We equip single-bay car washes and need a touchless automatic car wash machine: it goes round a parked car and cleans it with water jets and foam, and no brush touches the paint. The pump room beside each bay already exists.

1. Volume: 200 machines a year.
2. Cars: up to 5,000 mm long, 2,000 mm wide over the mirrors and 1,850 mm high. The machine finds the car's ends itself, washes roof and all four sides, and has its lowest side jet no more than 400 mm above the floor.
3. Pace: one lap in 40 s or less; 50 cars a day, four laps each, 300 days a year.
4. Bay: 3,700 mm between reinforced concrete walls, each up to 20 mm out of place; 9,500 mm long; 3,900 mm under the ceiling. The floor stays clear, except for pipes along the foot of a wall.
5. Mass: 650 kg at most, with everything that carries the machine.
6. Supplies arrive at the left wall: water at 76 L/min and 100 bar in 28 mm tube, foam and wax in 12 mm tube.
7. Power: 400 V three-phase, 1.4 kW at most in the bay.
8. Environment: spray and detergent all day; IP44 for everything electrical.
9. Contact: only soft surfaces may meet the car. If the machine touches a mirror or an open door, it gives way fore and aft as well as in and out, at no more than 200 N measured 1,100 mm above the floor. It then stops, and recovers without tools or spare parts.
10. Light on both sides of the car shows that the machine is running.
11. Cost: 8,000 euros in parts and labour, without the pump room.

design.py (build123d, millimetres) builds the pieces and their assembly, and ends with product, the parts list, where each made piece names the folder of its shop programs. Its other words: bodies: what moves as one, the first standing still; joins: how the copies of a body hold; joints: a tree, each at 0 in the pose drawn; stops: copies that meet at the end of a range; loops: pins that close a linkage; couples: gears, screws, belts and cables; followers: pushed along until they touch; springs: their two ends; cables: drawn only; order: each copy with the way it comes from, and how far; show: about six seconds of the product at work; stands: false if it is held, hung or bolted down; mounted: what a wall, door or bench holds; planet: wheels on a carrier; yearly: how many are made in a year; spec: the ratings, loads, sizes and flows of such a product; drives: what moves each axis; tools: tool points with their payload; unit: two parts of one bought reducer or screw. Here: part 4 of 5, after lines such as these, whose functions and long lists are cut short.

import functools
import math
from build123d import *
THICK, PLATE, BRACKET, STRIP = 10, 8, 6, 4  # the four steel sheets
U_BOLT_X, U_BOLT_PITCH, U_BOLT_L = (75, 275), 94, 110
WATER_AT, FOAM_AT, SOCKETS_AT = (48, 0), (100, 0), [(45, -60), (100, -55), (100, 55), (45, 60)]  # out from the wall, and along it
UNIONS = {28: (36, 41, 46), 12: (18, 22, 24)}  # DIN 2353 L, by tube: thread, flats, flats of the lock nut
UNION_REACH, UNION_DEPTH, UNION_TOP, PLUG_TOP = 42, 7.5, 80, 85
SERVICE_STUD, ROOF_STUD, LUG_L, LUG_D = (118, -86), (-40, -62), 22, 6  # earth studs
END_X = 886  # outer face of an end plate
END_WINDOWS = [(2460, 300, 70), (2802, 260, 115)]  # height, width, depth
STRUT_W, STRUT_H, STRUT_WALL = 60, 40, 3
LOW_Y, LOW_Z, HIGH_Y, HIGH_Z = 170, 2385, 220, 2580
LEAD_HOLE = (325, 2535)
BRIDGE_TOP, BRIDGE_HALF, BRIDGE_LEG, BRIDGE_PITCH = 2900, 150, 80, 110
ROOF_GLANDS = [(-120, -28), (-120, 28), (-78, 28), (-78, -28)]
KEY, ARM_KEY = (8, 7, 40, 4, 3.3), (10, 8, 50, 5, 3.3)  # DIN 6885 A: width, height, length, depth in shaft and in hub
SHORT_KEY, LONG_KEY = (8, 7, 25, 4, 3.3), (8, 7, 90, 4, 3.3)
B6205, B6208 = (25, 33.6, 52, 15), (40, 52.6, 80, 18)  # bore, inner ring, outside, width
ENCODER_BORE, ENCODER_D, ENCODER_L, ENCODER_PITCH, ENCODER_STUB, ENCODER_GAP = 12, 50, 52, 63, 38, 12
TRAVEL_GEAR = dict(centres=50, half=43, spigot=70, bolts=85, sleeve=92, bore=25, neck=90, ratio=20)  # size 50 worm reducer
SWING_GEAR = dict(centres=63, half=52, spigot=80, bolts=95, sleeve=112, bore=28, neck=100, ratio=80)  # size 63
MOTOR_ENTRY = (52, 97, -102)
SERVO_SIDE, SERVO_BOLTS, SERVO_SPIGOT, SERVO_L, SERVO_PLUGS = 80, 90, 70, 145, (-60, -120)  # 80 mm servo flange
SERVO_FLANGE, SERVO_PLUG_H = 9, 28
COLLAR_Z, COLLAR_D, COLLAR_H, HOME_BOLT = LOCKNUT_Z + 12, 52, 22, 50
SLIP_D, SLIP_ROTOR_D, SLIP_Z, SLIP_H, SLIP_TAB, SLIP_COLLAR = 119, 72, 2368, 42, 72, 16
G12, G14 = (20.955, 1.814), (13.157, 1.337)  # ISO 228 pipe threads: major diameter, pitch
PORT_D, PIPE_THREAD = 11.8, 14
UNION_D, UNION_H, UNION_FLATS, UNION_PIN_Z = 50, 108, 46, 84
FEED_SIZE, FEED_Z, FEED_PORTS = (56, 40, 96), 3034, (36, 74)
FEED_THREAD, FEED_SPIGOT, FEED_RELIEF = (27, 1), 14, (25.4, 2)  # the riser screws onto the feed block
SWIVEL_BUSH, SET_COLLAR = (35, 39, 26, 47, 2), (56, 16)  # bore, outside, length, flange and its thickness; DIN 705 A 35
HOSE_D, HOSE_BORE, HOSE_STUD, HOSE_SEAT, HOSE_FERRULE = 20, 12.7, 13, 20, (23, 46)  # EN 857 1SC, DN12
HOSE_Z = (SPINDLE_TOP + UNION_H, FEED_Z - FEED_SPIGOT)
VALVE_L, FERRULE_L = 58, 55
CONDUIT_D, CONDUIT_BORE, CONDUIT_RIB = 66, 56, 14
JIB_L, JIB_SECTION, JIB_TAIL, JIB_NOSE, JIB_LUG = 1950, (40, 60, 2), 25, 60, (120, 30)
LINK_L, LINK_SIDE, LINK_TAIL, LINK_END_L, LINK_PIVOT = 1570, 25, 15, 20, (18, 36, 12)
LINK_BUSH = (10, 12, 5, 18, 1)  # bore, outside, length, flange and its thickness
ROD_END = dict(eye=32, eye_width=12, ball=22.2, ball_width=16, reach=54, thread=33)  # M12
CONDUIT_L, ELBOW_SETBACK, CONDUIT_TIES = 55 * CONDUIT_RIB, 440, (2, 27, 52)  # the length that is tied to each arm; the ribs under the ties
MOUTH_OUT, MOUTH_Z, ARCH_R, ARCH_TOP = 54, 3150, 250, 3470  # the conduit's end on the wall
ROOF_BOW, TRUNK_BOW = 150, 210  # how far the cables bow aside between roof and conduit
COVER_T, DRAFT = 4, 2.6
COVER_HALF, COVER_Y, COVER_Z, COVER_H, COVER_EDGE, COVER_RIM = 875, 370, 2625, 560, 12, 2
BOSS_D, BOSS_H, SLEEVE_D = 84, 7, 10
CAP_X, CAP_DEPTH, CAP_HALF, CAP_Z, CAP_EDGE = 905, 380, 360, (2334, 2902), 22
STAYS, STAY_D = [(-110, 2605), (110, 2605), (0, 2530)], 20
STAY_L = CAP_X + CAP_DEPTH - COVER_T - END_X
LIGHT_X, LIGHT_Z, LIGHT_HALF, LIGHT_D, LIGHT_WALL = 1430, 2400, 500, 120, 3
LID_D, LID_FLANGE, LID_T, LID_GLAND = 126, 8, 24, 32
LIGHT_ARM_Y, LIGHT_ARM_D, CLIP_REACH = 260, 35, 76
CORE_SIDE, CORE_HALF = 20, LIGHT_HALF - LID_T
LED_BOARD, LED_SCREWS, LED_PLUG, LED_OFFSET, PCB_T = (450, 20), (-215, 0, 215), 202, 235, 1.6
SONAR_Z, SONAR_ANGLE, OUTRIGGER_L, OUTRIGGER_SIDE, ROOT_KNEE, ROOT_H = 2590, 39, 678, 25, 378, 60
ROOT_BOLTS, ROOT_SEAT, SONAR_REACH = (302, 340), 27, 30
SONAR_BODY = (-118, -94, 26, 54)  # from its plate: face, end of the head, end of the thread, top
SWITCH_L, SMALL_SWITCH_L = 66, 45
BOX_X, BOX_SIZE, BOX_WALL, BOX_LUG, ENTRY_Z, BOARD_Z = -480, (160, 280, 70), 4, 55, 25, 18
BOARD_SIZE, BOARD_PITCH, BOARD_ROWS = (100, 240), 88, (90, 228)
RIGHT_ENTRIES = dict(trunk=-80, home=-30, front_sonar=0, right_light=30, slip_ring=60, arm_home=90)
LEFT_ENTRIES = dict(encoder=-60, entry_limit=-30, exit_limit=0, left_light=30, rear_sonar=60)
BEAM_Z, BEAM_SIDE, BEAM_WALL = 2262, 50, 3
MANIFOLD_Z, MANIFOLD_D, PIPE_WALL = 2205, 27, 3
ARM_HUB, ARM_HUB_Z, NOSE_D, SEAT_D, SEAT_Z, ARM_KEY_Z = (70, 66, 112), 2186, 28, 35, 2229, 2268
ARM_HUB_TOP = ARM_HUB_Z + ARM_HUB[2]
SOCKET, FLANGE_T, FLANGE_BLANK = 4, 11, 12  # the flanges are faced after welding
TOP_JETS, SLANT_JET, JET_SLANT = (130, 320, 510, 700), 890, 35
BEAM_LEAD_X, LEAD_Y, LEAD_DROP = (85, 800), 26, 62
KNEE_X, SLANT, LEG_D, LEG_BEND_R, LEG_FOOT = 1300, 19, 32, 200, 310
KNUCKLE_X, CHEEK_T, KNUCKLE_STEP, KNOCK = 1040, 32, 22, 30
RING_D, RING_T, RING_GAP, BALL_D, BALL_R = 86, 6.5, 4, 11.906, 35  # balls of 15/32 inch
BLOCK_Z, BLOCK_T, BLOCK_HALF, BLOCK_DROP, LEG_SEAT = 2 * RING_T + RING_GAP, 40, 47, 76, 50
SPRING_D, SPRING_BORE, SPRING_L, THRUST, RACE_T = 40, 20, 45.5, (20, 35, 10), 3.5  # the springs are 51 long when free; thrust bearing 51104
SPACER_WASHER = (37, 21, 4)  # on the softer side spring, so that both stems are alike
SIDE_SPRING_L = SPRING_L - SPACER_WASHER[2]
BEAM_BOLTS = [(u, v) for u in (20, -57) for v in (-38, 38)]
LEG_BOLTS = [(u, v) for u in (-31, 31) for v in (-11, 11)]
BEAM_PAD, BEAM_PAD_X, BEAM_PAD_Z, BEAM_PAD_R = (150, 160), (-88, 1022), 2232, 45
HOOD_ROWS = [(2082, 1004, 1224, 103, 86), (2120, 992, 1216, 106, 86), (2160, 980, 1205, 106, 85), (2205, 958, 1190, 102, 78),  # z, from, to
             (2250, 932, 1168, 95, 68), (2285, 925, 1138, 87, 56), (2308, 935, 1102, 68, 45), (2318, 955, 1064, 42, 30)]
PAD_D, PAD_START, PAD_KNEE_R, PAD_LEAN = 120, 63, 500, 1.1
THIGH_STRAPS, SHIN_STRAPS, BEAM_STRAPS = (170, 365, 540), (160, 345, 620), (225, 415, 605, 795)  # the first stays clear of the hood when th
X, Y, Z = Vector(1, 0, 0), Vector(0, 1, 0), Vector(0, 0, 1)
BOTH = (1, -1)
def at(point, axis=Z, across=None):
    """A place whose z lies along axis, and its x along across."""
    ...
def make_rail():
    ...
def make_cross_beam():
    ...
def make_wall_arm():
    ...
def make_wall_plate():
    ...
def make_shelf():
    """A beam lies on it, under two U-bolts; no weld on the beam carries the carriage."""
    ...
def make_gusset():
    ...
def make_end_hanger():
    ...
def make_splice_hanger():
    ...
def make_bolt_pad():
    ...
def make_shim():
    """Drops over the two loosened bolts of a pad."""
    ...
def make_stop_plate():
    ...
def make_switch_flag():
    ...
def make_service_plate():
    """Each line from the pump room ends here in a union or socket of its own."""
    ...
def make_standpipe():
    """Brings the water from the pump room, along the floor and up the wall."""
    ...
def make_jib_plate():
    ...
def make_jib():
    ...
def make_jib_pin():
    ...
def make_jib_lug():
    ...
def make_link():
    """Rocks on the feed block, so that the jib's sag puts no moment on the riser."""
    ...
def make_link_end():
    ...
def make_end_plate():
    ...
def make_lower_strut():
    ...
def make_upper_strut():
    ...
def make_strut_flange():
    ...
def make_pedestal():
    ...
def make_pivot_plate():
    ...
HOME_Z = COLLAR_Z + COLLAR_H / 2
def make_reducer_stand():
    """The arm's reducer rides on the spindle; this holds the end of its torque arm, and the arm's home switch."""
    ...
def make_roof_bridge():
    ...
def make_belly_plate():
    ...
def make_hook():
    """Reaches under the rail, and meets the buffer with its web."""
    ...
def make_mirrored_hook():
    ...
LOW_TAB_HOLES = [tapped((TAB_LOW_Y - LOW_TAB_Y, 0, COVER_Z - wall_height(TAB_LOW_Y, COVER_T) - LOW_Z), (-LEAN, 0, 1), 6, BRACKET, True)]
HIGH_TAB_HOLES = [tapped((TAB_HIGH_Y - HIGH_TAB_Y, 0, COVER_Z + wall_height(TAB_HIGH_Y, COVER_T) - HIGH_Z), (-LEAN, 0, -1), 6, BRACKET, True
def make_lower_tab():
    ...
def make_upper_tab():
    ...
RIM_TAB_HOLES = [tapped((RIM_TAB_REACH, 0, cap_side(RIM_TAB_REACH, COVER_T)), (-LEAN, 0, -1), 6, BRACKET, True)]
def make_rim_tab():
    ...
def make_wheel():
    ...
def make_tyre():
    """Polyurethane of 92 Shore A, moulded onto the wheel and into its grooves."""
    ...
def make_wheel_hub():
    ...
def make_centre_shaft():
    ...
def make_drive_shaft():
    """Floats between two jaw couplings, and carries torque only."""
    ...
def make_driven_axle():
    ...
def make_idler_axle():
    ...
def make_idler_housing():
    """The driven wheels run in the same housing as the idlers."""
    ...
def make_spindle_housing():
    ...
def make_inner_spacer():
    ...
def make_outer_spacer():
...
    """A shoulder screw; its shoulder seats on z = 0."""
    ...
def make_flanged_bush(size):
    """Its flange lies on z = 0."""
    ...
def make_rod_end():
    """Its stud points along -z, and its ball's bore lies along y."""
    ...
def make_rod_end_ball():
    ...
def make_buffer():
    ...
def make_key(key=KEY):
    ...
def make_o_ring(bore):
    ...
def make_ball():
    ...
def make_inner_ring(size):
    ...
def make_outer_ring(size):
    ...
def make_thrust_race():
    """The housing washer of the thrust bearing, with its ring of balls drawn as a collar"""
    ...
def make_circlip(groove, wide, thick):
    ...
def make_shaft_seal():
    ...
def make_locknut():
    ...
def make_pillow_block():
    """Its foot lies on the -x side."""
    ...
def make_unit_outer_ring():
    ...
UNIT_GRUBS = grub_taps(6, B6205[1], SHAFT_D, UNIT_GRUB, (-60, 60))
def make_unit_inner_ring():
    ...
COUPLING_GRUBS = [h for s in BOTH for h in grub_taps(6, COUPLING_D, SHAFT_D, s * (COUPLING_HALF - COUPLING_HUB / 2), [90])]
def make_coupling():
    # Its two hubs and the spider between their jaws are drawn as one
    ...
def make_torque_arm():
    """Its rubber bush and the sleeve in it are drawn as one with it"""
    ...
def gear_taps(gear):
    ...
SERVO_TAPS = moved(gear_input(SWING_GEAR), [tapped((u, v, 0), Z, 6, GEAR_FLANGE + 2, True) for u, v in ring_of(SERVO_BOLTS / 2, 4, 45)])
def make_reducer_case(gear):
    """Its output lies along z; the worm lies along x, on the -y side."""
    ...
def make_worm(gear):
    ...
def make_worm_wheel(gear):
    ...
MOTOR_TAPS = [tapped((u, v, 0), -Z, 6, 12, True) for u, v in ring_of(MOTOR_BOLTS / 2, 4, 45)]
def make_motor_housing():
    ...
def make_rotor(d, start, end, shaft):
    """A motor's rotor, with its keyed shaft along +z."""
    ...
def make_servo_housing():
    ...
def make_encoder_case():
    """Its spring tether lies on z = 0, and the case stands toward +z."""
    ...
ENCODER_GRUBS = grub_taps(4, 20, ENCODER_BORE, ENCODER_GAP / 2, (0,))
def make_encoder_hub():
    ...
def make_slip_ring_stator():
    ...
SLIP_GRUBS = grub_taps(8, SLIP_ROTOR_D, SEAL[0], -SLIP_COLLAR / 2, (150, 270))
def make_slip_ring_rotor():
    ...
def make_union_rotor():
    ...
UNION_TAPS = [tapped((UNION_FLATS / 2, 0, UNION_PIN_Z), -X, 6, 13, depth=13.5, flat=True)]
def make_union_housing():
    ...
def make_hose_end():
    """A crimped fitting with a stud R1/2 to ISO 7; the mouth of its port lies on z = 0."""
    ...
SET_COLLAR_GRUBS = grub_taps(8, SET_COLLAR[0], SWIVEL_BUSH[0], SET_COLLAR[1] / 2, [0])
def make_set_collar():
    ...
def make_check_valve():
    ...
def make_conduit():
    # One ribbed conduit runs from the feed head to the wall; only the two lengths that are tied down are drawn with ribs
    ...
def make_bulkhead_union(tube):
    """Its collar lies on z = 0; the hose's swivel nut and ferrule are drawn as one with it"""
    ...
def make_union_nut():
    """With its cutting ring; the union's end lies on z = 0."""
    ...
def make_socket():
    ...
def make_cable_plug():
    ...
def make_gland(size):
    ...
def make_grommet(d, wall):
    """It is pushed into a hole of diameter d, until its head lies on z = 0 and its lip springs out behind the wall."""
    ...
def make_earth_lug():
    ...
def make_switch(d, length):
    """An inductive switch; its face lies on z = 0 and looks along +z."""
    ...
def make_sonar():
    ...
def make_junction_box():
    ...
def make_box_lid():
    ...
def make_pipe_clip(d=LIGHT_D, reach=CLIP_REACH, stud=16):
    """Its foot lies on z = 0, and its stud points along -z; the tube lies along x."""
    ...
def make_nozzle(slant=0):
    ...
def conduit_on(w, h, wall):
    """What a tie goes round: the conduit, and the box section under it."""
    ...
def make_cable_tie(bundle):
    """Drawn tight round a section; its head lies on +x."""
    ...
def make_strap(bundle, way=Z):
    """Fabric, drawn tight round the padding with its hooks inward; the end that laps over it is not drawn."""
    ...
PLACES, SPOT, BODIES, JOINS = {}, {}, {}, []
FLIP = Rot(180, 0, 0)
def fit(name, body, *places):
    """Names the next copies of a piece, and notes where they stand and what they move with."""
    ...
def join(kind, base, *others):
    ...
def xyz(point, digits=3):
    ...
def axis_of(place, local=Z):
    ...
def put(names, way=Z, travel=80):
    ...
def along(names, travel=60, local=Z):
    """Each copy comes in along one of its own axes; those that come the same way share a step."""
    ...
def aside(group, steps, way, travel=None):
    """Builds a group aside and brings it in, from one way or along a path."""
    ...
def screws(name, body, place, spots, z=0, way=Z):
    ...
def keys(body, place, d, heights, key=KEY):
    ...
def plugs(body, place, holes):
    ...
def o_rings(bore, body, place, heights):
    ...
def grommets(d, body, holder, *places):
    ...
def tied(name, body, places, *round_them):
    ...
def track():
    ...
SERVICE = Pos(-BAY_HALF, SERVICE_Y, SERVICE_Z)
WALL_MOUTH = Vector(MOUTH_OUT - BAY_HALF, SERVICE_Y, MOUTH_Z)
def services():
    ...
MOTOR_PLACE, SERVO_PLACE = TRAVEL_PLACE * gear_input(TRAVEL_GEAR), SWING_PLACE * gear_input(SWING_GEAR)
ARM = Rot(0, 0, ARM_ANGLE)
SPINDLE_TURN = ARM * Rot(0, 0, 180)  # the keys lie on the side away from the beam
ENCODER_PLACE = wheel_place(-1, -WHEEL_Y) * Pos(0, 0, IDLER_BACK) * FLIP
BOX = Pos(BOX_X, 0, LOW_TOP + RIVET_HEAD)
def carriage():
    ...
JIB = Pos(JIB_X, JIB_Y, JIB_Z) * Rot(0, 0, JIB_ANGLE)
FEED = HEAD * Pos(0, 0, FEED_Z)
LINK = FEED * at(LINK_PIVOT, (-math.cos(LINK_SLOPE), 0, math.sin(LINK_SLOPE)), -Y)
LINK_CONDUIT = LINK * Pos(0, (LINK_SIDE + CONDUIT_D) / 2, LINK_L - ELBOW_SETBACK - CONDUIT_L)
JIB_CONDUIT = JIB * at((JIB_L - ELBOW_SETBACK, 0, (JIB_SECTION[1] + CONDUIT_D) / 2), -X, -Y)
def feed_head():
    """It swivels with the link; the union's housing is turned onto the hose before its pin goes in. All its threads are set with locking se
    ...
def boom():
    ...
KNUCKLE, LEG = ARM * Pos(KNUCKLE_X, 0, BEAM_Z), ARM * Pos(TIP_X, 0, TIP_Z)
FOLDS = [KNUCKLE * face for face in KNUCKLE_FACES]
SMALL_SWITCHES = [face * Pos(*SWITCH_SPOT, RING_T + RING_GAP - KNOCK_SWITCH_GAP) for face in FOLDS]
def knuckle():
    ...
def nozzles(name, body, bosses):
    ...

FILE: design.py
def arm():
    end = FOLDS[0] * Pos(0, 0, BLOCK_Z + BLOCK_T)
    hub, flange = fit("Arm hub", "arm", SPINDLE_TURN * Pos(0, 0, ARM_HUB_Z)), fit("Beam flange", "arm", end)
    beam, pipe = fit("Beam", "arm", ARM * at((BEAM_START, 0, BEAM_Z), X, Y)), fit("Manifold", "arm", ARM * at((MANIFOLD_START, 0, MANIFOLD_Z), X, Y))
    bosses = fit("Nozzle boss", "arm", *[ARM * at((x, 0, MANIFOLD_Z - MANIFOLD_D / 2), -Z, X) for x in (*TOP_JETS, SLANT_JET)])
    join("weld", hub, beam, pipe)
    join("weld", flange, beam, pipe)
    join("weld", pipe, bosses)
    out = axis_of(ARM, X)
    steps = aside("beam", put(hub) + put(pipe, out) + put(flange, out) + along(bosses, 20) + put(beam), Z, 100)  # the seams that hold water are welded first
    for h in BEAM_HOLES:
        steps += grommets(h["d"], "arm", beam, SPOT[beam[0]] * at(h["at"], -h["along"]))
    steps += nozzles("Top nozzle", "arm", bosses[:-1]) + nozzles("Slanting nozzle", "arm", bosses[-1:]) + o_rings(27, "arm", Location(), NOSE_RINGS)

    seat = LEG * at(LEG_WAY * LEG_SEAT, LEG_WAY, LEG_IN)
    flange, pipe, cap = fit("Leg flange", "leg", seat), fit("Leg pipe", "leg", LEG), fit("Leg cap", "leg", LEG * at(LEG_END, -Z))
    bosses = fit("Nozzle boss", "leg", *[LEG * at(p + way * LEG_D / 2, way, way.cross(Y)) for p, way in LEG_JETS])
    join("weld", pipe, flange, cap, bosses)
    leg = put(pipe) + along(flange, 20, -Z) + along(cap + bosses, 20) + plugs("leg", SPOT[cap[0]], LEG_CAP_HOLES) + nozzles("Fan nozzle", "leg", bosses)

    joint = knuckle() + put(fit("O-ring 16", "arm", end * Pos(-WATER_DROP, 0, -ORING_DEPTH / 2)), -out, 90) + along(fit("O-ring 16", "leg", seat * Pos(0, 0, -ORING_DEPTH / 2)), 20)
    steps += aside("knuckle", joint, out, 100) + screws("Cap screw M8x25", "arm", end, BEAM_BOLTS, FLANGE_T)
    steps += aside("leg", leg, axis_of(seat), 40) + screws("Cap screw M8x25", "leg", seat, LEG_BOLTS, FLANGE_T)
    steps = keys("arm", SPINDLE_TURN, SEAT_D, [ARM_KEY_Z], ARM_KEY) + aside("arm", steps, -Z, 140)
    return steps + put(fit("Nose nut", "arm", Pos(0, 0, ARM_HUB_Z) * FLIP), -Z, 30)


LEG_STRAPS = {"Thigh strap": (THIGH_PLACE, THIGH_STRAPS, PAD_D), **{name: (SHIN_PLACE, [s], shin_d(s)) for name, s in zip(("Knee strap", "Calf strap", "Ankle strap"), SHIN_STRAPS)}}
HOOD_BAND = HOOD_ROWS[1]
HOOD_LEAN = Vector(0, sum(HOOD_ROWS[2][1:3]) - sum(HOOD_ROWS[0][1:3]), 2 * (HOOD_ROWS[2][0] - HOOD_ROWS[0][0]))  # the strap follows the hood's slope
STRAPPED = {**{name: Circle(d / 2 - 0.2) for name, (_, _, d) in LEG_STRAPS.items()}, "Beam strap": RectangleRounded(BEAM_PAD[0] - 0.4, BEAM_PAD[1] - 0.4, BEAM_PAD_R),
            "Hood strap": RectangleRounded(2 * HOOD_BAND[3] - 0.4, HOOD_BAND[2] - HOOD_BAND[1] - 0.4, HOOD_BAND[4])}
BUNDLES = {"Jib tie": conduit_on(*JIB_SECTION), "Link tie": conduit_on(LINK_SIDE, LINK_SIDE, 2)}


def padding():
    """The halves of the hood and of the beam's pad are glued along their top seam only; with the straps undone they open, and lift off the knuckle."""
    steps, halves = [], {}
    for name, body, place in (("beam pad", "arm", ARM * Pos(0, 0, BEAM_PAD_Z)), ("leg pad", "leg", LEG), ("hood", "knuckle", LEG)):
        left, right = halves[name] = fit(f"Left {name}", body, place), fit(f"Right {name}", body, place)
        join("glue", right, left, ["Leg pipe-1"] * (body == "leg"))
        steps += along(right, 130, -Y) + along(left, 130, Y)
    for name, (place, spots, d) in LEG_STRAPS.items():
        steps += tied(name, "leg", [LEG * place * Pos(0, 0, s) for s in spots], halves["leg pad"][0])
    steps += tied("Beam strap", "arm", [ARM * at((x, 0, BEAM_PAD_Z), X, Y) for x in BEAM_STRAPS], *halves["beam pad"])
    return steps + tied("Hood strap", "knuckle", [ARM * at(((HOOD_BAND[1] + HOOD_BAND[2]) / 2, 0, HOOD_BAND[0]), Z, -Y)], *halves["hood"])


def cover_screws(seats, length, boss=False):
    """Each screw draws up on a sleeve, so that the cover can grow under its washer."""
    stack = [("Sleeve", -COVER_T), *[("Cover boss", 0), ("Sleeve", 0), ("Washer M6", COVER_T)] * boss, *[("Cover washer", 0)] * (not boss), (f"Button screw M6x{length}", COVER_T + 1.6 if boss else 1.5)]
    return [step for name, z in stack for step in along(fit(name, "carriage", *[seat * Pos(0, 0, z) for seat in seats]), 30)]


def tab_seats(name, h):
    return [tab * at(h["at"] - h["along"] * COVER_T, -h["along"]) for tab in PLACES[name]]


SIDES = (Rot(0, 0, 0), Rot(0, 0, 180))


def covers():
    steps = []
    for side in SIDES:
        stays = [side * at((END_X, y, z), X) for y, z in STAYS]
        arms = [side * at((END_X, k * LIGHT_ARM_Y, LIGHT_Z), X) for k in BOTH]
        steps += along(fit("Cover stay", "carriage", *stays) + fit("Light arm", "carriage", *arms))
        for bolt, places in (("Bolt with thread lock M8x20", stays), ("Bolt with thread lock M12x25", arms)):
            steps += along(fit(bolt, "carriage", *[p * at((0, 0, -PLATE), -Z) for p in places]), 30)
    steps += along(fit("Centre cover", "carriage", *[side * Pos(0, 0, COVER_Z) for side in SIDES]), 400, -Y)
    steps += cover_screws(tab_seats("Upper tab", *HIGH_TAB_HOLES), 12) + cover_screws(tab_seats("Lower tab", *LOW_TAB_HOLES), 16, True)
    steps += sonars() + along(fit("End cover", "carriage", *[side * Pos(CAP_X, 0, COVER_Z) for side in SIDES]), 470, X)
    return steps + cover_screws([stay * Pos(0, 0, STAY_L + COVER_T) for stay in PLACES["Cover stay"]], 16) + cover_screws(tab_seats("Rim tab", *RIM_TAB_HOLES), 12)


ROOT = at((END_X, -ROOT_KNEE, SONAR_Z), -Y, X)
OUTRIGGER = ROOT * ROOT_FACE * Pos(0, 0, STRIP)
SONAR = at(OUTRIGGER.position + axis_of(OUTRIGGER) * (OUTRIGGER_L + SONAR_REACH) + Z * OUTRIGGER_SIDE / 2, Z, axis_of(OUTRIGGER))


def sonars():
    steps = []
    for n, side in enumerate(SIDES, 1):
        foot, tube, plate = (fit(name, "carriage", side * place) for name, place in (("Outrigger foot", ROOT * ROOT_FACE), ("Outrigger", OUTRIGGER), ("Sonar plate", SONAR)))
        join("weld", tube, foot, plate)
        steps += put(fit("Outrigger root", "carriage", side * ROOT), axis_of(side, X), 15)
        steps += along(fit("Bolt with thread lock M8x12", "carriage", *[side * at((END_X + STRIP, -y, SONAR_Z), X) for y in ROOT_BOLTS]), 30)
        steps += aside(f"outrigger {n}", put(foot) + along(tube) + put(plate), Z, 80) + screws("Button screw M6x10", "carriage", SPOT[foot[0]], FOOT_SCREWS, STRIP)
        sensor = put(fit("Ultrasonic sensor", "carriage", side * SONAR)) + put(fit("Sensor nut", "carriage", side * SONAR * FLIP))
        steps += aside(f"sensor {n}", sensor, -Z, 70) + put(fit("Sensor nut", "carriage", side * SONAR * Pos(0, 0, STRIP)))
    return steps


def light_place(s):
    """z to the rear along the tube, y up."""
    return at((s * LIGHT_X, 0, LIGHT_Z), Y, -X)


def lid_screw(lid):
    return screws("Sealing washer", "carriage", lid, [(0, 0)], LID_T) + screws("Cap screw M6x35", "carriage", lid, [(0, 0)], LID_T + 2.5)


def lights():
    steps = []
    for n, s in enumerate(BOTH, 1):
        place = light_place(s)
        clips = fit("Pipe clip", "carriage", *[at((s * (LIGHT_X - CLIP_REACH), k * LIGHT_ARM_Y, LIGHT_Z), s * X, Y) for k in BOTH])
        tube = fit("Light tube", "carriage", place)
        join("clamp", tube, clips)
        boards = [place * at((0, -CORE_SIDE / 2, k * LED_OFFSET), -Y, -Z) for k in BOTH]
        core = put(fit("Light core", "carriage", place)) + along(fit("LED board", "carriage", *boards))
        for board in boards:
            core += screws("Pan screw M3x8", "carriage", board, [(u, 0) for u in LED_SCREWS], PCB_T)
        rear, front = place * Pos(0, 0, CORE_HALF), place * FLIP * Pos(0, 0, CORE_HALF)
        core += along(fit("Rear lid", "carriage", rear)) + lid_screw(rear) + screws("Gland M12", "carriage", rear, [(0, -LID_GLAND)], LID_T)
        steps += along(clips) + put(tube, Y, 800) + aside(f"lamp {n}", core + o_rings(112, "carriage", rear, [LID_RING]), Y, 1000)
        steps += aside(f"front lid {n}", put(fit("Front lid", "carriage", front)) + o_rings(112, "carriage", front, [LID_RING]), -Y, 40)
        steps += lid_screw(front)
    return steps


ORDER = track() + services() + carriage() + feed_head() + boom() + arm() + padding() + covers() + lights()


def copies(name, piece):
    return [place * piece for place in PLACES[name]]


# ======================================================================== hoses and cables
def lead(d, corners, body="carriage", finish="black rubber", bend=3.3):
    """A cable round its corners, at a radius of 3.3 diameters; at so many as bend says where there is room."""
    points = [Vector(p) for p in corners]
    bodies = [body] * len(corners) if isinstance(body, str) else body
    ways = [(b - a).normalized() for a, b in zip(points, points[1:])]
    through = [(bodies[0], points[0], ways[0])]
    for rides, before, corner, after, into, out in zip(bodies[1:], points, points[1:], points[2:], ways, ways[1:]):
        tangent, room = d * math.tan(math.radians(into.get_angle(out)) / 2), 0.48 * min((corner - before).length, (after - corner).length)
        reach = max(3.3 * tangent, min(bend * tangent, room), d)
        through += [(rides, corner - into * reach, into), (rides, corner + out * reach, out)]
    through.append((bodies[-1], points[-1], ways[-1]))
    return {"d": d, "finish": finish, "through": [[rides, xyz(p, 2), xyz(way)] for rides, p, way in through]}


def on(place, *points):
    return [(place * Pos(p)).position for p in points]


def tied_length(body, place):
    return [(body, point, axis_of(place)) for point in on(place, (0, 0, 0), (0, 0, CONDUIT_L))]


def elbow_bend(a, b):
    """A drop-shaped loop of 920 over the elbow; where the boom is folded most, its radius is 200."""
    across = Vector(b.X - a.X, b.Y - a.Y)
    side, out = across.normalized(), Z.cross(across.normalized())
    half = math.radians(out.get_angle(axis_of(JIB, X)))
    r, middle = across.length / 2 / (2 - math.cos(half)), b - across / 2
    middle += out * r * math.sin(half)
    return [("link", middle - side * r + Z * (a.Z - b.Z + 10), (out + Z * 0.13).normalized()), ("jib", middle + out * r + Z * 3, side), ("jib", middle + side * r, -out)]


def wall_arch(start):
    """From the jib, over its bearings, and down into the clip on the wall."""
    way = Vector(WALL_MOUTH.X - start.X, WALL_MOUTH.Y - start.Y).normalized()
    top = Vector(WALL_MOUTH.X, WALL_MOUTH.Y, ARCH_TOP)
    return [("track", top - way * ARCH_R, way), ("track", top - Z * ARCH_R, -Z), ("track", WALL_MOUTH, -Z)]


ON_LINK, ON_JIB = tied_length("link", LINK_CONDUIT), tied_length("jib", JIB_CONDUIT)
BENDS = [[ON_LINK[1], *elbow_bend(ON_LINK[1][1], ON_JIB[0][1]), ON_JIB[0]], [ON_JIB[1], *wall_arch(ON_JIB[1][1])]]


def in_conduit(cable, across, up, *wall):
    """Takes a cable on through the conduit, and down to the service plate."""
    side = axis_of(LINK, X)
    for rides, point, way in [ON_LINK[0], *BENDS[0], *BENDS[1]]:
        side = (side - way * side.dot(way)).normalized()
        cable["through"].append([rides, xyz(point + side * across + way.cross(side) * up, 2), xyz(way)])
    cable["through"] += lead(cable["d"], wall, "track")["through"]
    return cable


def down_to(spot, top):
    return on(SERVICE, (*spot, top + 15), (*spot, top))


def hose(d, k, across, up, spot, finish):
    """It leaves its valve straight, as far as its ferrule reaches, and bends at a radius of 180 or more."""
    ferrule = on(FEED, *[(-FEED_SIZE[0] / 2 - VALVE_L - reach, 0, FEED_PORTS[k]) for reach in (0, FERRULE_L)])
    return in_conduit(lead(d, ferrule, "feed head", finish), across, up, *down_to(spot, UNION_TOP))


def supply(d, corners, across, up, wall, finish="black rubber", aside=ROOF_BOW):
    """From the roof it lies in a slack bow, in which the feed head swivels."""
    bow = on(LINK_CONDUIT, (across - aside, up - 40, -210), (across, up, -95), (across, up, -2))
    return in_conduit(lead(d, [*corners, *bow], ["carriage"] * len(corners) + ["link"] * len(bow), finish, 10), across, up, *wall)


def through_roof(k, *below):
    x, y = ROOF_GLANDS[k]
    return [*below, (x, y, BRIDGE_TOP - 55), (x, y, BRIDGE_TOP + 70)]


def from_box(name, reach=50):
    s, y = (1, RIGHT_ENTRIES[name]) if name in RIGHT_ENTRIES else (-1, LEFT_ENTRIES[name])
    return on(BOX, (s * (BOARD_SIZE[0] / 2 - 3), y, ENTRY_Z), (s * (BOX_SIZE[0] / 2 + reach), y, ENTRY_Z))


def lane(k):
    """Along the front upper strut, to the right end of the carriage."""
    return [(x, STRUT_W / 2 - HIGH_Y + 12, HIGH_Z - 14 + 7 * k) for x in (-260, 700)]


def switch_tail(k):
    return on(PLACES["Proximity switch"][k], (0, 0, -SWITCH_L - 35), (0, 0, -SWITCH_L))


def to_sonar(side):
    y, z = LEAD_HOLE
    under = on(OUTRIGGER, *[(-OUTRIGGER_SIDE / 2 - 3, 0, s) for s in (50, OUTRIGGER_L - 110)])
    return on(side, (780, -y, z), (END_X + 11, -y, z), (END_X + 11, -ROOT_KNEE - 10, z), *under, *on(SONAR, (-95, 24, -26), (-45, 8, SONAR_BODY[3] + 22), (0, 0, SONAR_BODY[3] + 22), (0, 0, SONAR_BODY[3])))


PLUG_Z, JUMP = LIGHT_Z - CORE_SIDE / 2 - PCB_T - 5, LED_OFFSET - LED_PLUG


def to_light(s):
    top, gland = LIGHT_Z + LIGHT_ARM_D / 2 + 4.5, LIGHT_Z - LID_GLAND
    return [(s * x, y, z) for x, y, z in ((820, 100, END_WINDOWS[0][0]), (930, 100, END_WINDOWS[0][0]), (1000, LIGHT_ARM_Y, top), (1320, LIGHT_ARM_Y, top), (1345, LIGHT_HALF + 30, gland),
                                          (1390, LIGHT_HALF + 75, gland - 25), (LIGHT_X, LIGHT_HALF + 60, gland), (LIGHT_X, LED_OFFSET + LED_PLUG, LIGHT_Z - LID_GLAND - 6), (LIGHT_X, LED_OFFSET + LED_PLUG, PLUG_Z))]


def knock_lead(k, *last):
    s, x = BOTH[k], BEAM_LEAD_X
    z = BEAM_Z - LEAD_DROP
    run = on(ARM, (30, 2 * s, SLIP_Z - SLIP_COLLAR), (30, 2 * s, ARM_HUB_TOP + 3.5), (x[0], 2 * s, ARM_HUB_TOP + 3.5), (x[0], 2 * s, BEAM_Z - 14), (x[1] - 6, 4 * s, BEAM_Z - 14),
             (x[1], 5 * s, BEAM_Z - 35), (x[1] + 10, s * LEAD_Y, BEAM_Z - 37), (x[1] + 100, s * LEAD_Y, z), (KNUCKLE_X - 6, s * LEAD_Y, z))
    tail = [*on(ARM, *last), *on(SMALL_SWITCHES[k], (0, 0, -SMALL_SWITCH_L - 11), (0, 0, -SMALL_SWITCH_L))]
    return lead(3, run + tail, ["arm"] * len(run) + ["knuckle"] * len(tail))


def servo_plug(k):
    return on(SERVO_PLACE, (0, SERVO_SIDE / 2 + SERVO_PLUG_H, SERVO_PLUGS[k]), (0, SERVO_SIDE / 2 + SERVO_PLUG_H + 34, SERVO_PLUGS[k]))


def earth_wire():
    """From the stud on the roof bridge to the stud on the service plate."""
    wall, roof = (on(lug, (LUG_L, 0, LUG_D / 2), (LUG_L + 37, 0, LUG_D / 2)) for lug in PLACES["Earth lug"])
    roof += [Vector(roof[1].X, 0, z) for z in (roof[1].Z, BRIDGE_TOP + 70)]
    return supply(5, roof, -6, 2, [wall[1] + Z * 110, *wall[::-1]], "green-yellow rubber")


# Inside the carriage the leads are tied to the struts, and on the outriggers and light arms to the tubes; those ties are not drawn
CABLES = [
    *[{"d": CONDUIT_D, "finish": "grey plastic", "through": [[rides, xyz(p, 2), xyz(way)] for rides, p, way in bend]} for bend in BENDS],
    hose(20, 0, 8, -12, WATER_AT, "black rubber"),  # water
    hose(14, 1, 12, 12, FOAM_AT, "blue rubber"),  # foam and wax, mixed in the pump room
    supply(10, through_roof(2, *on(MOTOR_PLACE, MOTOR_ENTRY, Vector(MOTOR_ENTRY) + X * 48), (90, 70, 2860), (-10, 70, 2845)), -3, 19, down_to(SOCKETS_AT[0], PLUG_TOP)),  # travel motor
    supply(9, through_roof(3, *servo_plug(0)), -14, 13, down_to(SOCKETS_AT[1], PLUG_TOP), "orange rubber"),  # servo power
    supply(8, through_roof(0, *servo_plug(1)), -20, 2, down_to(SOCKETS_AT[2], PLUG_TOP)),  # servo encoder
    supply(11, through_roof(1, *from_box("trunk", 80), (-300, 28, 2620)), -13, -12, down_to(SOCKETS_AT[3], PLUG_TOP), "grey rubber", TRUNK_BOW),  # 24 V and signals
    earth_wire(),
    lead(5, [*from_box("home"), *lane(2), *switch_tail(0)]),
    lead(5, [*from_box("arm_home"), (-200, 165, HOME_Z), *switch_tail(1)]),
    lead(5, [*from_box("entry_limit", 75), *switch_tail(2)]),
    lead(5, [*from_box("exit_limit", 75), *switch_tail(3)]),
    lead(6, [*from_box("encoder"), (-670, -120, 2700), *on(ENCODER_PLACE, (0, 0, ENCODER_L + 50), (0, 0, ENCODER_L))]),
    lead(6, [*from_box("slip_ring", 80), (-160, 0, SLIP_Z + SLIP_H / 2), (-SLIP_D / 2, 0, SLIP_Z + SLIP_H / 2)]),
    lead(5, [*from_box("front_sonar", 62), *lane(0), (740, -175, LEAD_HOLE[1]), *to_sonar(SIDES[0])], finish="white rubber"),
    lead(5, [*from_box("rear_sonar"), (-740, 175, LEAD_HOLE[1]), *to_sonar(SIDES[1])], finish="white rubber"),
    lead(5, [*from_box("right_light", 72), *lane(1), *to_light(1)]),
    lead(5, [*from_box("left_light", 110), *to_light(-1)]),
    *[lead(3, [(s * LIGHT_X, y, LIGHT_Z - z) for y, z in ((JUMP, LIGHT_Z - PLUG_Z), (JUMP, 32), (-JUMP, 32), (-JUMP, LIGHT_Z - PLUG_Z))], finish="red rubber") for s in BOTH],  # from board to board
    knock_lead(0, (1060, 44, 2208), (1086, 50, 2232), (1086, 38, 2270)),
    knock_lead(1, (KNUCKLE_X - 6, -85, BEAM_Z - LEAD_DROP)),
]


if __name__ == "__main__":
    assembly = Compound(children=[
        *copies("Rail", make_rail()),  # Rail
        *copies("Cross beam", make_cross_beam()),  # Cross beam
        *copies("Wall arm", make_wall_arm()),  # Wall arm
        *copies("Wall plate", make_wall_plate()),  # Wall plate
        *copies("Shelf", make_shelf()),  # Shelf
        *copies("Gusset", make_gusset()),  # Gusset
        *copies("End hanger", make_end_hanger()),  # End hanger
        *copies("Splice hanger", make_splice_hanger()),  # Splice hanger
        *copies("Bolt pad", make_bolt_pad()),  # Bolt pad
        *copies("Shim", make_shim()),  # Shim
        *copies("Stop plate", make_stop_plate()),  # Stop plate
        *copies("Switch flag", make_switch_flag()),  # Switch flag
        *copies("Service plate", make_service_plate()),  # Service plate
        *copies("Standpipe", make_standpipe()),  # Standpipe
        *copies("Jib plate", make_jib_plate()),  # Jib plate
        *copies("Jib", make_jib()),  # Jib
        *copies("Jib pin", make_jib_pin()),  # Jib pin
        *copies("Jib lug", make_jib_lug()),  # Jib lug
        *copies("Link", make_link()),  # Link
        *copies("Link end", make_link_end()),  # Link end
        *copies("End plate", make_end_plate()),  # End plate
        *copies("Lower strut", make_lower_strut()),  # Lower strut
        *copies("Upper strut", make_upper_strut()),  # Upper strut
        *copies("Strut flange", make_strut_flange()),  # Strut flange
        *copies("Pedestal", make_pedestal()),  # Pedestal
        *copies("Pivot plate", make_pivot_plate()),  # Pivot plate
        *copies("Reducer stand", make_reducer_stand()),  # Reducer stand
        *copies("Roof bridge", make_roof_bridge()),  # Roof bridge
        *copies("Belly plate", make_belly_plate()),  # Belly plate
        *copies("Hook", make_hook()),  # Hook
        *copies("Mirrored hook", make_mirrored_hook()),  # Mirrored hook
        *copies("Lower tab", make_lower_tab()),  # Lower tab
        *copies("Upper tab", make_upper_tab()),  # Upper tab
        *copies("Rim tab", make_rim_tab()),  # Rim tab
        *copies("Wheel", make_wheel()),  # Wheel
        *copies("Tyre", make_tyre()),  # Tyre
        *copies("Wheel hub", make_wheel_hub()),  # Wheel hub
        *copies("Centre shaft", make_centre_shaft()),  # Centre shaft
        *copies("Drive shaft", make_drive_shaft()),  # Drive shaft
        *copies("Driven axle", make_driven_axle()),  # Driven axle
        *copies("Idler axle", make_idler_axle()),  # Idler axle
        *copies("Idler housing", make_idler_housing()),  # Idler housing
        *copies("Spindle housing", make_spindle_housing()),  # Spindle housing
        *copies("Inner spacer", make_inner_spacer()),  # Inner spacer
        *copies("Outer spacer", make_outer_spacer()),  # Outer spacer
        *copies("Spindle", make_spindle()),  # Spindle
        *copies("Home collar", make_home_collar()),  # Home collar
        *copies("Swivel housing", make_swivel_housing()),  # Swivel housing
        *copies("Riser", make_riser()),  # Riser
        *copies("Torque fork", make_torque_fork()),  # Torque fork
        *copies("Feed block", make_feed_block()),  # Feed block
        *copies("Centre cover", make_centre_cover()),  # Centre cover
        *copies("End cover", make_end_cover()),  # End cover
        *copies("Cover boss", make_cover_boss()),  # Cover boss
        *copies("Cover stay", make_cover_stay()),  # Cover stay
        *copies("Light arm", make_light_arm()),  # Light arm
        *copies("Light tube", make_light_tube()),  # Light tube
        *copies("Front lid", make_front_lid()),  # Front lid
        *copies("Rear lid", make_rear_lid()),  # Rear lid
        *copies("Light core", make_light_core()),  # Light core
        *copies("LED board", make_led_board()),  # LED board
        *copies("Junction board", make_junction_board()),  # Junction board
        *copies("Outrigger root", make_outrigger_root()),  # Outrigger root
        *copies("Outrigger foot", make_outrigger_foot()),  # Outrigger foot
        *copies("Outrigger", make_outrigger()),  # Outrigger
        *copies("Sonar plate", make_sonar_plate()),  # Sonar plate
        *copies("Arm hub", make_arm_hub()),  # Arm hub

        *copies("Beam", make_beam()),  # Beam
        *copies("Manifold", make_manifold()),  # Manifold
        *copies("Nozzle boss", make_nozzle_boss()),  # Nozzle boss
        *copies("Beam flange", make_beam_flange()),  # Beam flange
        *copies("Beam block", make_beam_block()),  # Beam block
        *copies("Leg block", make_leg_block()),  # Leg block
        *copies("Knuckle body", make_knuckle_body()),  # Knuckle body
        *copies("Stem", make_stem()),  # Stem
        *copies("Ball retainer", make_ball_retainer()),  # Ball retainer
        *copies("Ramp ring", make_ramp_ring()),  # Ramp ring
        *copies("Leg flange", make_leg_flange()),  # Leg flange
        *copies("Leg pipe", make_leg_pipe()),  # Leg pipe
        *copies("Leg cap", make_leg_cap()),  # Leg cap
        *copies("Left beam pad", make_left_beam_pad()),  # Left beam pad
        *copies("Right beam pad", make_right_beam_pad()),  # Right beam pad
        *copies("Left hood", make_left_hood()),  # Left hood
        *copies("Right hood", make_right_hood()),  # Right hood
        *copies("Left leg pad", make_left_leg_pad()),  # Left leg pad
        *copies("Right leg pad", make_right_leg_pad()),  # Right leg pad
        *copies("Bolt with thread lock M6x20", make_hex_bolt(6, 20)),  # Bolt with thread lock M6x20
        *copies("Bolt with thread lock M8x12", make_hex_bolt(8, 12)),  # Bolt with thread lock M8x12
        *copies("Bolt with thread lock M8x20", make_hex_bolt(8, 20)),  # Bolt with thread lock M8x20
        *copies("Bolt with thread lock M8x50", make_hex_bolt(8, HOME_BOLT)),  # Bolt with thread lock M8x50
        *copies("Bolt with thread lock M10x20", make_hex_bolt(10, 20)),  # Bolt with thread lock M10x20
        *copies("Bolt with thread lock M10x25", make_hex_bolt(10, 25)),  # Bolt with thread lock M10x25
        *copies("Bolt M10x30", make_hex_bolt(10, 30)),  # Bolt M10x30
        *copies("Bolt M10x35", make_hex_bolt(10, 35)),  # Bolt M10x35
        *copies("Bolt M12x45", make_hex_bolt(12, 45)),  # Bolt M12x45
        *copies("Bolt with thread lock M12x25", make_hex_bolt(12, 25)),  # Bolt with thread lock M12x25
        *copies("Cap screw M6x20", make_cap_screw(6, 20)),  # Cap screw M6x20
        *copies("Cap screw M6x35", make_cap_screw(6, 35)),  # Cap screw M6x35
        *copies("Cap screw M8x25", make_cap_screw(8, 25)),  # Cap screw M8x25
        *copies("Button screw M6x10", make_button_screw(10)),  # Button screw M6x10
        *copies("Button screw M6x12", make_button_screw(12)),  # Button screw M6x12
        *copies("Button screw M6x16", make_button_screw(16)),  # Button screw M6x16
        *copies("Button screw M6x20", make_button_screw(20)),  # Button screw M6x20
        *copies("Sunk screw M6x16", make_sunk_screw(16)),  # Sunk screw M6x16
        *copies("Set screw M4x5", make_set_screw(4, 5)),  # Set screw M4x5
        *copies("Set screw M6x6", make_set_screw(6, 6)),  # Set screw M6x6
        *copies("Set screw M6x10", make_set_screw(6, 10)),  # Set screw M6x10
        *copies("Set screw M8x10", make_set_screw(8, 10)),  # Set screw M8x10
        *copies("Pan screw M3x8", make_pan_screw(3, 8)),  # Pan screw M3x8
        *copies("Pan screw M4x8", make_pan_screw(4, 8)),  # Pan screw M4x8
        *copies("Lock nut M6", make_nut(6, 10, 7)),  # Lock nut M6
        *copies("Lock nut M10", make_nut(10, 16, 11.4)),  # Lock nut M10
        *copies("Lock nut M12", make_nut(12, 18, 14.4)),  # Lock nut M12
        *copies("Lock nut M14", make_nut(14, 21, 17)),  # Lock nut M14
        *copies("Thin nut M12", make_nut(12, 18, 6)),  # Thin nut M12
        *copies("Nose nut", make_nut(24, 36, 24)),  # Nose nut
        *copies("Rivet nut", make_rivet_nut()),  # Rivet nut
        *copies("Switch nut", make_nut(18, 24, 4)),  # Switch nut
        *copies("Sensor nut", make_nut(30, 36, 5)),  # Sensor nut
        *copies("Washer M10", sleeve(20, 10.5, 2)),  # Washer M10
        *copies("Washer M12", sleeve(24, 13, 2.5)),  # Washer M12
        *copies("Washer M14", sleeve(28, 15, 2.5)),  # Washer M14
        *copies("Axle washer", sleeve(40, 8.4, 1.5)),  # Axle washer
        *copies("Cover washer", sleeve(25, 6.4, 1.5)),  # Cover washer
        *copies("Sealing washer", sleeve(25, 6, 2.5)),  # Sealing washer
        *copies("Washer M6", sleeve(12, 6.4, 1.6)),  # Washer M6
        *copies("Lock washer", sleeve(11, 6.4, 0.7)),  # Lock washer
        *copies("Sleeve", sleeve(SLEEVE_D, 6.4, COVER_T)),  # Sleeve
        *copies("Earth lug", make_earth_lug()),  # Earth lug
        *copies("Grommet 16", make_grommet(16, PLATE)),  # Grommet 16
        *copies("Grommet 25", make_grommet(25, BEAM_WALL)),  # Grommet 25
        *copies("Anchor", make_anchor()),  # Anchor
        *copies("U-bolt", make_u_bolt()),  # U-bolt
        *copies("Shoulder screw", make_shoulder_screw()),  # Shoulder screw
        *copies("Torque pin", make_torque_pin()),  # Torque pin
        *copies("Link bush", make_flanged_bush(LINK_BUSH)),  # Link bush
        *copies("Rod end", make_rod_end()),  # Rod end
        *copies("Rod end ball", make_rod_end_ball()),  # Rod end ball
        *copies("Buffer", make_buffer()),  # Buffer
        *copies("Plug", make_plug()),  # Plug
        *copies("Key 8x40", make_key()),  # Key 8x40
        *copies("Key 8x25", make_key(SHORT_KEY)),  # Key 8x25
        *copies("Key 8x90", make_key(LONG_KEY)),  # Key 8x90
        *copies("Key 10x50", make_key(ARM_KEY)),  # Key 10x50
        *copies("O-ring 16", make_o_ring(16)),  # O-ring 16
        *copies("O-ring 24", make_o_ring(24)),  # O-ring 24
        *copies("O-ring 27", make_o_ring(27)),  # O-ring 27
        *copies("O-ring 112", make_o_ring(112)),  # O-ring 112
        *copies("Ball", make_ball()),  # Ball
        *copies("Side spring", sleeve(SPRING_D - 1, SPRING_BORE + 0.5, SIDE_SPRING_L)),  # Side spring
        *copies("Spacer washer", sleeve(*SPACER_WASHER)),  # Spacer washer
        *copies("End spring", sleeve(SPRING_D - 1, SPRING_BORE + 0.5, SPRING_L)),  # End spring
        *copies("Thrust bearing", make_thrust_race()),  # Thrust bearing
        *copies("Thrust bearing washer", sleeve(THRUST[1] - 0.2, THRUST[0], RACE_T)),  # Thrust bearing washer
        *copies("Bearing 6205 inner ring", make_inner_ring(B6205)),  # Bearing 6205 inner ring
        *copies("Bearing 6205 outer ring", make_outer_ring(B6205)),  # Bearing 6205 outer ring
        *copies("Bearing 6208 inner ring", make_inner_ring(B6208)),  # Bearing 6208 inner ring
        *copies("Bearing 6208 outer ring", make_outer_ring(B6208)),  # Bearing 6208 outer ring
        *copies("Circlip 52", make_circlip(55, 4.7, 2)),  # Circlip 52
        *copies("Circlip 80", make_circlip(83.5, 7, 2.5)),  # Circlip 80
        *copies("Shaft seal", make_shaft_seal()),  # Shaft seal
        *copies("Bearing locknut", make_locknut()),  # Bearing locknut
        *copies("Swivel bush", make_flanged_bush(SWIVEL_BUSH)),  # Swivel bush
        *copies("Set collar", make_set_collar()),  # Set collar
        *copies("Pillow block", make_pillow_block()),  # Pillow block
        *copies("Pillow block outer ring", make_unit_outer_ring()),  # Pillow block outer ring
        *copies("Pillow block inner ring", make_unit_inner_ring()),  # Pillow block inner ring
        *copies("Coupling", make_coupling()),  # Coupling
        *copies("Torque arm", make_torque_arm()),  # Torque arm
        *copies("Travel reducer", make_reducer_case(TRAVEL_GEAR)),  # Travel reducer
        *copies("Travel worm", make_worm(TRAVEL_GEAR)),  # Travel worm
        *copies("Travel worm wheel", make_worm_wheel(TRAVEL_GEAR)),  # Travel worm wheel
        *copies("Travel motor", make_motor_housing()),  # Travel motor
        *copies("Travel motor rotor", make_rotor(70, -150, -55, 40)),  # Travel motor rotor
        *copies("Swing reducer", make_reducer_case(SWING_GEAR)),  # Swing reducer
        *copies("Swing worm", make_worm(SWING_GEAR)),  # Swing worm
        *copies("Swing worm wheel", make_worm_wheel(SWING_GEAR)),  # Swing worm wheel
        *copies("Servo motor", make_servo_housing()),  # Servo motor
        *copies("Servo rotor", make_rotor(42, -90, -20, 35)),  # Servo rotor
        *copies("Encoder", make_encoder_case()),  # Encoder
        *copies("Encoder hub", make_encoder_hub()),  # Encoder hub
        *copies("Slip ring", make_slip_ring_stator()),  # Slip ring
        *copies("Slip ring rotor", make_slip_ring_rotor()),  # Slip ring rotor
        *copies("Rotary union", make_union_housing()),  # Rotary union
        *copies("Rotary union rotor", make_union_rotor()),  # Rotary union rotor
        *copies("Riser hose", sleeve(HOSE_D, HOSE_BORE, HOSE_Z[1] - HOSE_Z[0] - 2 * HOSE_SEAT)),  # Riser hose
        *copies("Riser hose end", make_hose_end()),  # Riser hose end
        *copies("Check valve", make_check_valve()),  # Check valve
        *copies("Conduit", make_conduit()),  # Conduit
        *copies("Conduit clip", make_pipe_clip(CONDUIT_D, MOUTH_OUT, 0)),  # Conduit clip
        *copies("Water union", make_bulkhead_union(28)),  # Water union
        *copies("Foam union", make_bulkhead_union(12)),  # Foam union
        *copies("Water union lock nut", make_nut(*UNIONS[28][::2], 10)),  # Water union lock nut
        *copies("Foam union lock nut", make_nut(*UNIONS[12][::2], 6)),  # Foam union lock nut
        *copies("Union nut", make_union_nut()),  # Union nut
        *copies("Power socket", make_socket()),  # Power socket
        *copies("Power plug", make_cable_plug()),  # Power plug
        *copies("Signal socket", make_socket()),  # Signal socket
        *copies("Signal plug", make_cable_plug()),  # Signal plug
        *copies("Gland M12", make_gland(12)),  # Gland M12
        *copies("Gland M20", make_gland(20)),  # Gland M20
        *copies("Proximity switch", make_switch(18, SWITCH_L)),  # Proximity switch
        *copies("Knock switch", make_switch(8, SMALL_SWITCH_L)),  # Knock switch
        *copies("Ultrasonic sensor", make_sonar()),  # Ultrasonic sensor
        *copies("Junction box", make_junction_box()),  # Junction box
        *copies("Junction box lid", make_box_lid()),  # Junction box lid
        *copies("Pipe clip", make_pipe_clip()),  # Pipe clip
        *copies("Wall clip", make_wall_clip()),  # Wall clip
        *copies("Top nozzle", make_nozzle()),  # Top nozzle
        *copies("Fan nozzle", make_nozzle()),  # Fan nozzle
        *copies("Slanting nozzle", make_nozzle(-JET_SLANT)),  # Slanting nozzle
        *copies("Thigh strap", make_strap(STRAPPED["Thigh strap"])),  # Thigh strap
        *copies("Knee strap", make_strap(STRAPPED["Knee strap"])),  # Knee strap
        *copies("Calf strap", make_strap(STRAPPED["Calf strap"])),  # Calf strap
        *copies("Ankle strap", make_strap(STRAPPED["Ankle strap"])),  # Ankle strap
        *copies("Beam strap", make_strap(STRAPPED["Beam strap"])),  # Beam strap
        *copies("Hood strap", make_strap(STRAPPED["Hood strap"], HOOD_LEAN)),  # Hood strap
        *copies("Jib tie", make_cable_tie(BUNDLES["Jib tie"])),  # Jib tie
        *copies("Link tie", make_cable_tie(BUNDLES["Link tie"])),  # Link tie
    ])


# ======================================================================== product
def thread(male, d, pitch, z0, z1, **more):
    return {"male": male, "d": d, "pitch": pitch, "from": [0, 0, z0], "to": [0, 0, z1], **more}


def threads(holes):
    return [{"male": False, "d": h["tap"], "pitch": h["pitch"], "from": xyz(h["at"]), "to": xyz(h["at"] + h["along"] * h["length"])} for h in holes if "tap" in h]


def made(material, finish, *names):
    return {name: {"folder": name.lower().replace(" ", "_"), "material": material, "finish": finish} for name in names}


def bought(name, material, finish, grams, *cut):
    return {"bought": name, "material": material, "finish": finish, "grams": grams, **({"threads": list(cut)} if cut else {})}


STEEL, STAINLESS, ALLOY = "mild steel S235", "stainless steel 304", "aluminium 6061-T6"
MADE = {
    **made(STEEL, "zinc steel", "Rail", "Cross beam", "Wall arm", "Wall plate", "Shelf", "Gusset", "Jib plate", "End hanger", "Splice hanger", "Bolt pad", "Stop plate", "Switch flag", "Service plate",
           "End plate", "Lower strut", "Upper strut", "Strut flange", "Pedestal", "Pivot plate", "Reducer stand", "Roof bridge", "Hook", "Mirrored hook", "Lower tab", "Upper tab", "Rim tab"),
    **made(STAINLESS, "stainless steel", "Wheel hub", "Centre shaft", "Drive shaft", "Driven axle", "Idler axle", "Spindle housing", "Inner spacer", "Outer spacer", "Spindle", "Home collar",
           "Shim", "Standpipe", "Jib", "Jib pin", "Jib lug", "Link", "Link end", "Riser", "Outrigger root", "Outrigger foot", "Outrigger",
           "Sonar plate", "Arm hub", "Beam", "Manifold", "Nozzle boss", "Beam flange", "Leg flange", "Leg pipe", "Leg cap"),
    **made(ALLOY, "aluminium", "Idler housing", "Cover stay", "Light arm", "Light core"),
    **made("aluminium 5052-H32", "aluminium", "Belly plate"),
    **made("stainless steel 420", "stainless steel", "Stem", "Ramp ring"),
    **made("brass C360", "brass", "Feed block", "Beam block", "Leg block"),
    **made("brass CC754S", "brass", "Knuckle body"),
    **made("PA6", "white plastic", "Wheel"),
    **made("TPU", "#d8d2c0 plastic", "Tyre"),
    **made("acetal (POM)", "white plastic", "Ball retainer"),
    **made("ASA", "#f0b400 plastic", "Centre cover", "End cover", "Cover boss"),
    **made("PC", "#5a78ff clear", "Light tube"),
    **made("PVC", "grey plastic", "Front lid", "Rear lid"),
    **made("FR4", "green", "LED board", "Junction board"),
    **made("foam", "black foam", *[f"{side} {name}" for side in ("Left", "Right") for name in ("beam pad", "hood", "leg pad")]),
    **made(ALLOY, "aluminium", "Swivel housing"),
    **made(STAINLESS, "stainless steel", "Torque fork"),
}
MADE["Riser"]["threads"] = threads([RISER_TAP])
MADE["Feed block"]["threads"] = [*threads(FEED_HOLES), thread(True, *FEED_THREAD, -FEED_SPIGOT, -FEED_RELIEF[1])]

STANDARD = {"Bolt with thread lock": "ISO4017", "Bolt": "ISO4017", "Cap screw": "ISO4762", "Button screw": "ISO7380", "Sunk screw": "ISO10642", "Set screw": "ISO4026", "Pan screw": "ISO7045",
            "Lock nut": "ISO7040", "Thin nut": "ISO4035", "Washer": "ISO7089"}
TRAVEL_REDUCER, SWING_REDUCER = (f"worm gearbox size {gear['centres']}, ratio {gear['ratio']}, hollow shaft {gear['bore']}" for gear in (TRAVEL_GEAR, SWING_GEAR))
MOTOR = "IEC induction motor 80 B14, 0.55 kW, 1400 rpm, 230/400 V, IP65, with thermal protector"
SERVO = "AC servo motor 80 flange, 750 W, 2.39 N m, 3000 rpm, 400 V, IP67, with absolute encoder"
ENCODER = "hollow shaft encoder 50 mm, bore 12, 1024 lines, 24 V, IP67"
SLIP_RING = "through-bore slip ring, bore 50, 6 ways of 10 A, IP65"
UNION = "rotary union G1/2, stainless, 400 bar, with carbide seal faces and ball bearings, housing tapped M6 for a torque pin"
PILLOW = "stainless pillow block SUCP205, shaft 25"
HOSE_NAME = f"pressure hose assembly DN12, EN 857 1SC, 2 x R 1/2 male, stainless, {HOSE_Z[1] - HOSE_Z[0] + 2 * HOSE_STUD} mm, 160 bar"
ROD_END_NAME, THRUST_NAME = "rod end M12, male, right-hand, bore 12, stainless, PTFE-lined", "thrust ball bearing 51104, 20 x 35 x 10, stainless"
M23_WAYS = {"Power": "3 + earth + 4 ways, 630 V 28 A", "Signal": "17 ways, 125 V 8 A"}
BOX_NAME = "die-cast junction box 160 x 280 x 74, IP66, with gasket, vent and captive lid screws"
BOUGHT = {
    **{name: {"bought": f"{STANDARD[name.rpartition(' ')[0]]} {name.split()[-1]}", "material": STAINLESS, "finish": "stainless steel"} for name in PLACES if name.rpartition(" ")[0] in STANDARD and name not in MADE},
    "Nose nut": bought("nylon-insert lock nut DIN 985 M24x2, stainless", STAINLESS, "stainless steel", 115, thread(False, *NOSE_THREAD[:2], 0, 24)),
    "Rivet nut": bought("blind rivet nut M6, flat head, sheet 0.5-3, stainless", STAINLESS, "stainless steel", 4.3, thread(False, 6, 1, -7.5, -14)),
    "U-bolt": bought("square U-bolt M12 for 80 box section, 82 x 110 inside, stainless", STAINLESS, "stainless steel", 270,
                     *[{**thread(True, 12, 1.75, 0, 0), "from": [0, s * U_BOLT_PITCH / 2, -U_BOLT_L], "to": [0, s * U_BOLT_PITCH / 2, 40 - U_BOLT_L]} for s in BOTH]),
    "Shoulder screw": bought("shoulder screw 10 x 30, M8, ISO 7379, stainless", STAINLESS, "stainless steel", 33, thread(True, 8, 1.25, 0, -13)),
    "Link bush": bought("flanged plain bearing 10 x 12 x 5, flange 18 x 1, dry-running polymer", "acetal (POM)", "grey plastic", 0.5),
    "Rod end": bought(ROD_END_NAME, STAINLESS, "stainless steel", 59, thread(True, 12, 1.75, -ROD_END["reach"], ROD_END["thread"] - ROD_END["reach"])),
    "Rod end ball": bought(ROD_END_NAME, "stainless steel 420", "stainless steel", 26),
    "Ball": {"bought": f"BALL {BALL_D}", "material": "stainless steel 420", "finish": "stainless steel"},
    **{f"O-ring {bore}": {"bought": f"ORING {bore}x{ORING}", "material": "rubber NBR"} for bore in (16, 24, 27, 112)},  # 90 Shore where they hold the water
    **{f"Bearing 6205 {ring} ring": bought("ball bearing 6205-2RS, 25 x 52 x 15, stainless", "stainless steel 420", "stainless steel", grams) for ring, grams in (("inner", 45), ("outer", 85))},
    **{f"Bearing 6208 {ring} ring": bought("ball bearing 6208-2RS, 40 x 80 x 18, stainless", "stainless steel 420", "stainless steel", grams) for ring, grams in (("inner", 120), ("outer", 250))},
    "Switch nut": bought("hex lock nut M18x1, 24 across flats, 4 high", "brass", "nickel-plated", 8, thread(False, 18, 1, 0, 4)),
    "Sensor nut": bought("hex lock nut M30x1.5, 36 across flats, 5 high", STAINLESS, "stainless steel", 16, thread(False, 30, 1.5, 0, 5)),
    "Axle washer": bought("large or penny washer M8, 40 x 1.5, stainless", STAINLESS, "stainless steel", 14),
    "Cover washer": bought("large or penny washer M6, 25 x 1.5, stainless", STAINLESS, "stainless steel", 5.5),
    "Sealing washer": bought("sealing washer M6, 25 x 2.5, stainless with a bonded EPDM face", STAINLESS, "stainless steel", 6),
    "Lock washer": bought("serrated lock washer DIN 6798 A 6.4, stainless", STAINLESS, "stainless steel", 0.4),
    "Sleeve": bought("spacer sleeve 10 x 6.4 x 4, stainless", STAINLESS, "stainless steel", 1.5),
    "Earth lug": bought("ring terminal M6 for 6 mm2, tinned, for the earth wire", "copper", "tin-plated", 2.5),
    **{f"Grommet {d}": bought(f"rubber grommet for hole {d}, push-in", "rubber EPDM", "black rubber", 1) for d in (16, 25)},
    "Anchor": bought("wedge anchor M16 x 135 with nut and washer, hot-dip galvanised", STEEL, "zinc steel", 250),
    "Buffer": bought("rubber buffer 30 x 30 M8, one stud 18 mm", "rubber EPDM", "black rubber", 42, thread(True, 8, 1.25, 0, -18)),
    "Plug": bought("taper screw plug DIN906 R1/4, stainless, hexagon socket 7", STAINLESS, "stainless steel", 8, thread(True, *G14, 0, -10)),
    **{f"Key 8x{key[2]}": bought(f"parallel key DIN6885 A 8 x 7 x {key[2]}, stainless", STAINLESS, "stainless steel", grams) for key, grams in ((SHORT_KEY, 10), (KEY, 17), (LONG_KEY, 39))},
    "Key 10x50": bought("parallel key DIN6885 A 10 x 8 x 50, stainless", STAINLESS, "stainless steel", 30),
    "Side spring": bought("die spring ISO 10243 blue, 40 x 20, free length 51, 182 N/mm", "spring steel", "blue paint", 150),
    "End spring": bought("die spring ISO 10243 yellow, 40 x 20, free length 51, 628 N/mm", "spring steel", "yellow paint", 220),
    "Spacer washer": bought("hardened washer EN 14399-6 M20, 21 x 37 x 4, hot-dip galvanised", "steel C45", "zinc steel", 22),
    "Thrust bearing": bought(THRUST_NAME, "stainless steel 420", "stainless steel", 24),
    "Thrust bearing washer": bought(THRUST_NAME, "stainless steel 420", "stainless steel", 15),
    "Circlip 52": bought("bore circlip DIN 472 52 x 2, groove 55 x 2.15", "spring steel", "blackened spring steel", 9),
    "Circlip 80": bought("bore circlip DIN 472 80 x 2.5, groove 83.5 x 2.65", "spring steel", "blackened spring steel", 24),
    "Shaft seal": bought("rotary shaft seal 50 x 72 x 8, type AS, nbr", "rubber", "black rubber", 37),
    "Bearing locknut": bought("self-locking bearing locknut M40x1.5, 58 x 11", STAINLESS, "stainless steel", 100, thread(False, B6208[0], 1.5, 0, 11)),
    "Swivel bush": bought("flanged plain bearing 35 x 39 x 26, flange 47 x 2, dry-running polymer", "acetal (POM)", "grey plastic", 10),
    "Set collar": bought("set collar DIN 705 A 35, 56 x 16, stainless", STAINLESS, "stainless steel", 180, *threads(SET_COLLAR_GRUBS)),
    "Pillow block": bought(PILLOW, STAINLESS, "stainless steel", 600),
    "Pillow block outer ring": bought(PILLOW, "stainless steel 420", "stainless steel", 105),
    "Pillow block inner ring": bought(PILLOW, "stainless steel 420", "stainless steel", 86, *threads(UNIT_GRUBS)),
    "Coupling": bought("jaw coupling size 24, 55 x 78, bores 25 with keyways, aluminium, spider 98 Shore A, 60 N m", "aluminium", "aluminium", 360, *threads(COUPLING_GRUBS)),
    "Torque arm": bought("torque arm with rubber bush for worm gear unit size 63, 150 long", STEEL, "zinc steel", 560),
    "Travel reducer": bought(TRAVEL_REDUCER, "aluminium", "blue paint", 2000, *threads(gear_taps(TRAVEL_GEAR))),
    "Travel worm": bought(TRAVEL_REDUCER, "case-hardening steel 16MnCr5", "steel", 600),
    "Travel worm wheel": bought(TRAVEL_REDUCER, "phosphor bronze", "bronze", 900),
    "Swing reducer": bought(SWING_REDUCER, "aluminium", "blue paint", 3800, *threads(gear_taps(SWING_GEAR) + SERVO_TAPS)),
    "Swing worm": bought(SWING_REDUCER, "case-hardening steel 16MnCr5", "steel", 800),
    "Swing worm wheel": bought(SWING_REDUCER, "phosphor bronze", "bronze", 1600),
    "Travel motor": bought(MOTOR, "aluminium", "grey paint", 7000, *threads(MOTOR_TAPS)),
    "Travel motor rotor": bought(MOTOR, "steel C45", "steel", 2500),
    "Servo motor": bought(SERVO, "aluminium", "black paint", 2100),
    "Servo rotor": bought(SERVO, "steel C45", "steel", 900),
    "Encoder": bought(ENCODER, "aluminium", "black paint", 170),
    "Encoder hub": bought(ENCODER, STAINLESS, "stainless steel", 50, *threads(ENCODER_GRUBS)),
    "Slip ring": bought(SLIP_RING, "aluminium", "black paint", 600),
    "Slip ring rotor": bought(SLIP_RING, "aluminium", "aluminium", 350, *threads(SLIP_GRUBS)),
    "Rotary union": bought(UNION, STAINLESS, "stainless steel", 750, thread(False, *G12, UNION_H, UNION_H - PIPE_THREAD - 2), *threads(UNION_TAPS)),
    "Rotary union rotor": bought(UNION, STAINLESS, "stainless steel", 250, thread(True, *G12, 0, -PIPE_THREAD)),
    "Torque pin": bought("shoulder screw 8 x 20, M6, ISO 7379, stainless", STAINLESS, "stainless steel", 15, thread(True, 6, 1, 0, -11)),
    "Riser hose": bought(HOSE_NAME, "rubber with wire braid", "black rubber", 45),
    "Riser hose end": bought(HOSE_NAME, STAINLESS, "stainless steel", 100, thread(True, *G12, 0, -HOSE_STUD)),
    "Check valve": bought("check valve G1/2, brass, 200 bar, with hose union", "brass", "brass", 240, thread(True, *G12, 0, 1 - PIPE_THREAD)),
    "Conduit": bought("corrugated conduit 66 mm, PA6, by the metre", "PA6", "grey plastic", 350),
    "Conduit clip": bought("pipe clip 66 mm on a stand-off, with its wall plug", "PA6-GF30", "black plastic", 60),
    **{f"{name} union": bought(f"bulkhead union DIN 2353 {tube} L, M{UNIONS[tube][0]} x {pitch}, stainless, 160 bar", STAINLESS, "stainless steel", grams, thread(True, UNIONS[tube][0], pitch, 0, -UNION_REACH))
       for name, tube, pitch, grams in (("Water", 28, 2, 650), ("Foam", 12, 1.5, 210))},
    **{f"{name} union lock nut": bought(f"bulkhead lock nut M{UNIONS[tube][0]} x {pitch}, stainless", STAINLESS, "stainless steel", grams, thread(False, UNIONS[tube][0], pitch, 0, high))
       for name, tube, pitch, high, grams in (("Water", 28, 2, 10, 65), ("Foam", 12, 1.5, 6, 12))},
    "Union nut": bought("union nut DIN 3870 28 L with cutting ring, stainless", STAINLESS, "stainless steel", 100, thread(False, UNIONS[28][0], 2, 0, 12)),
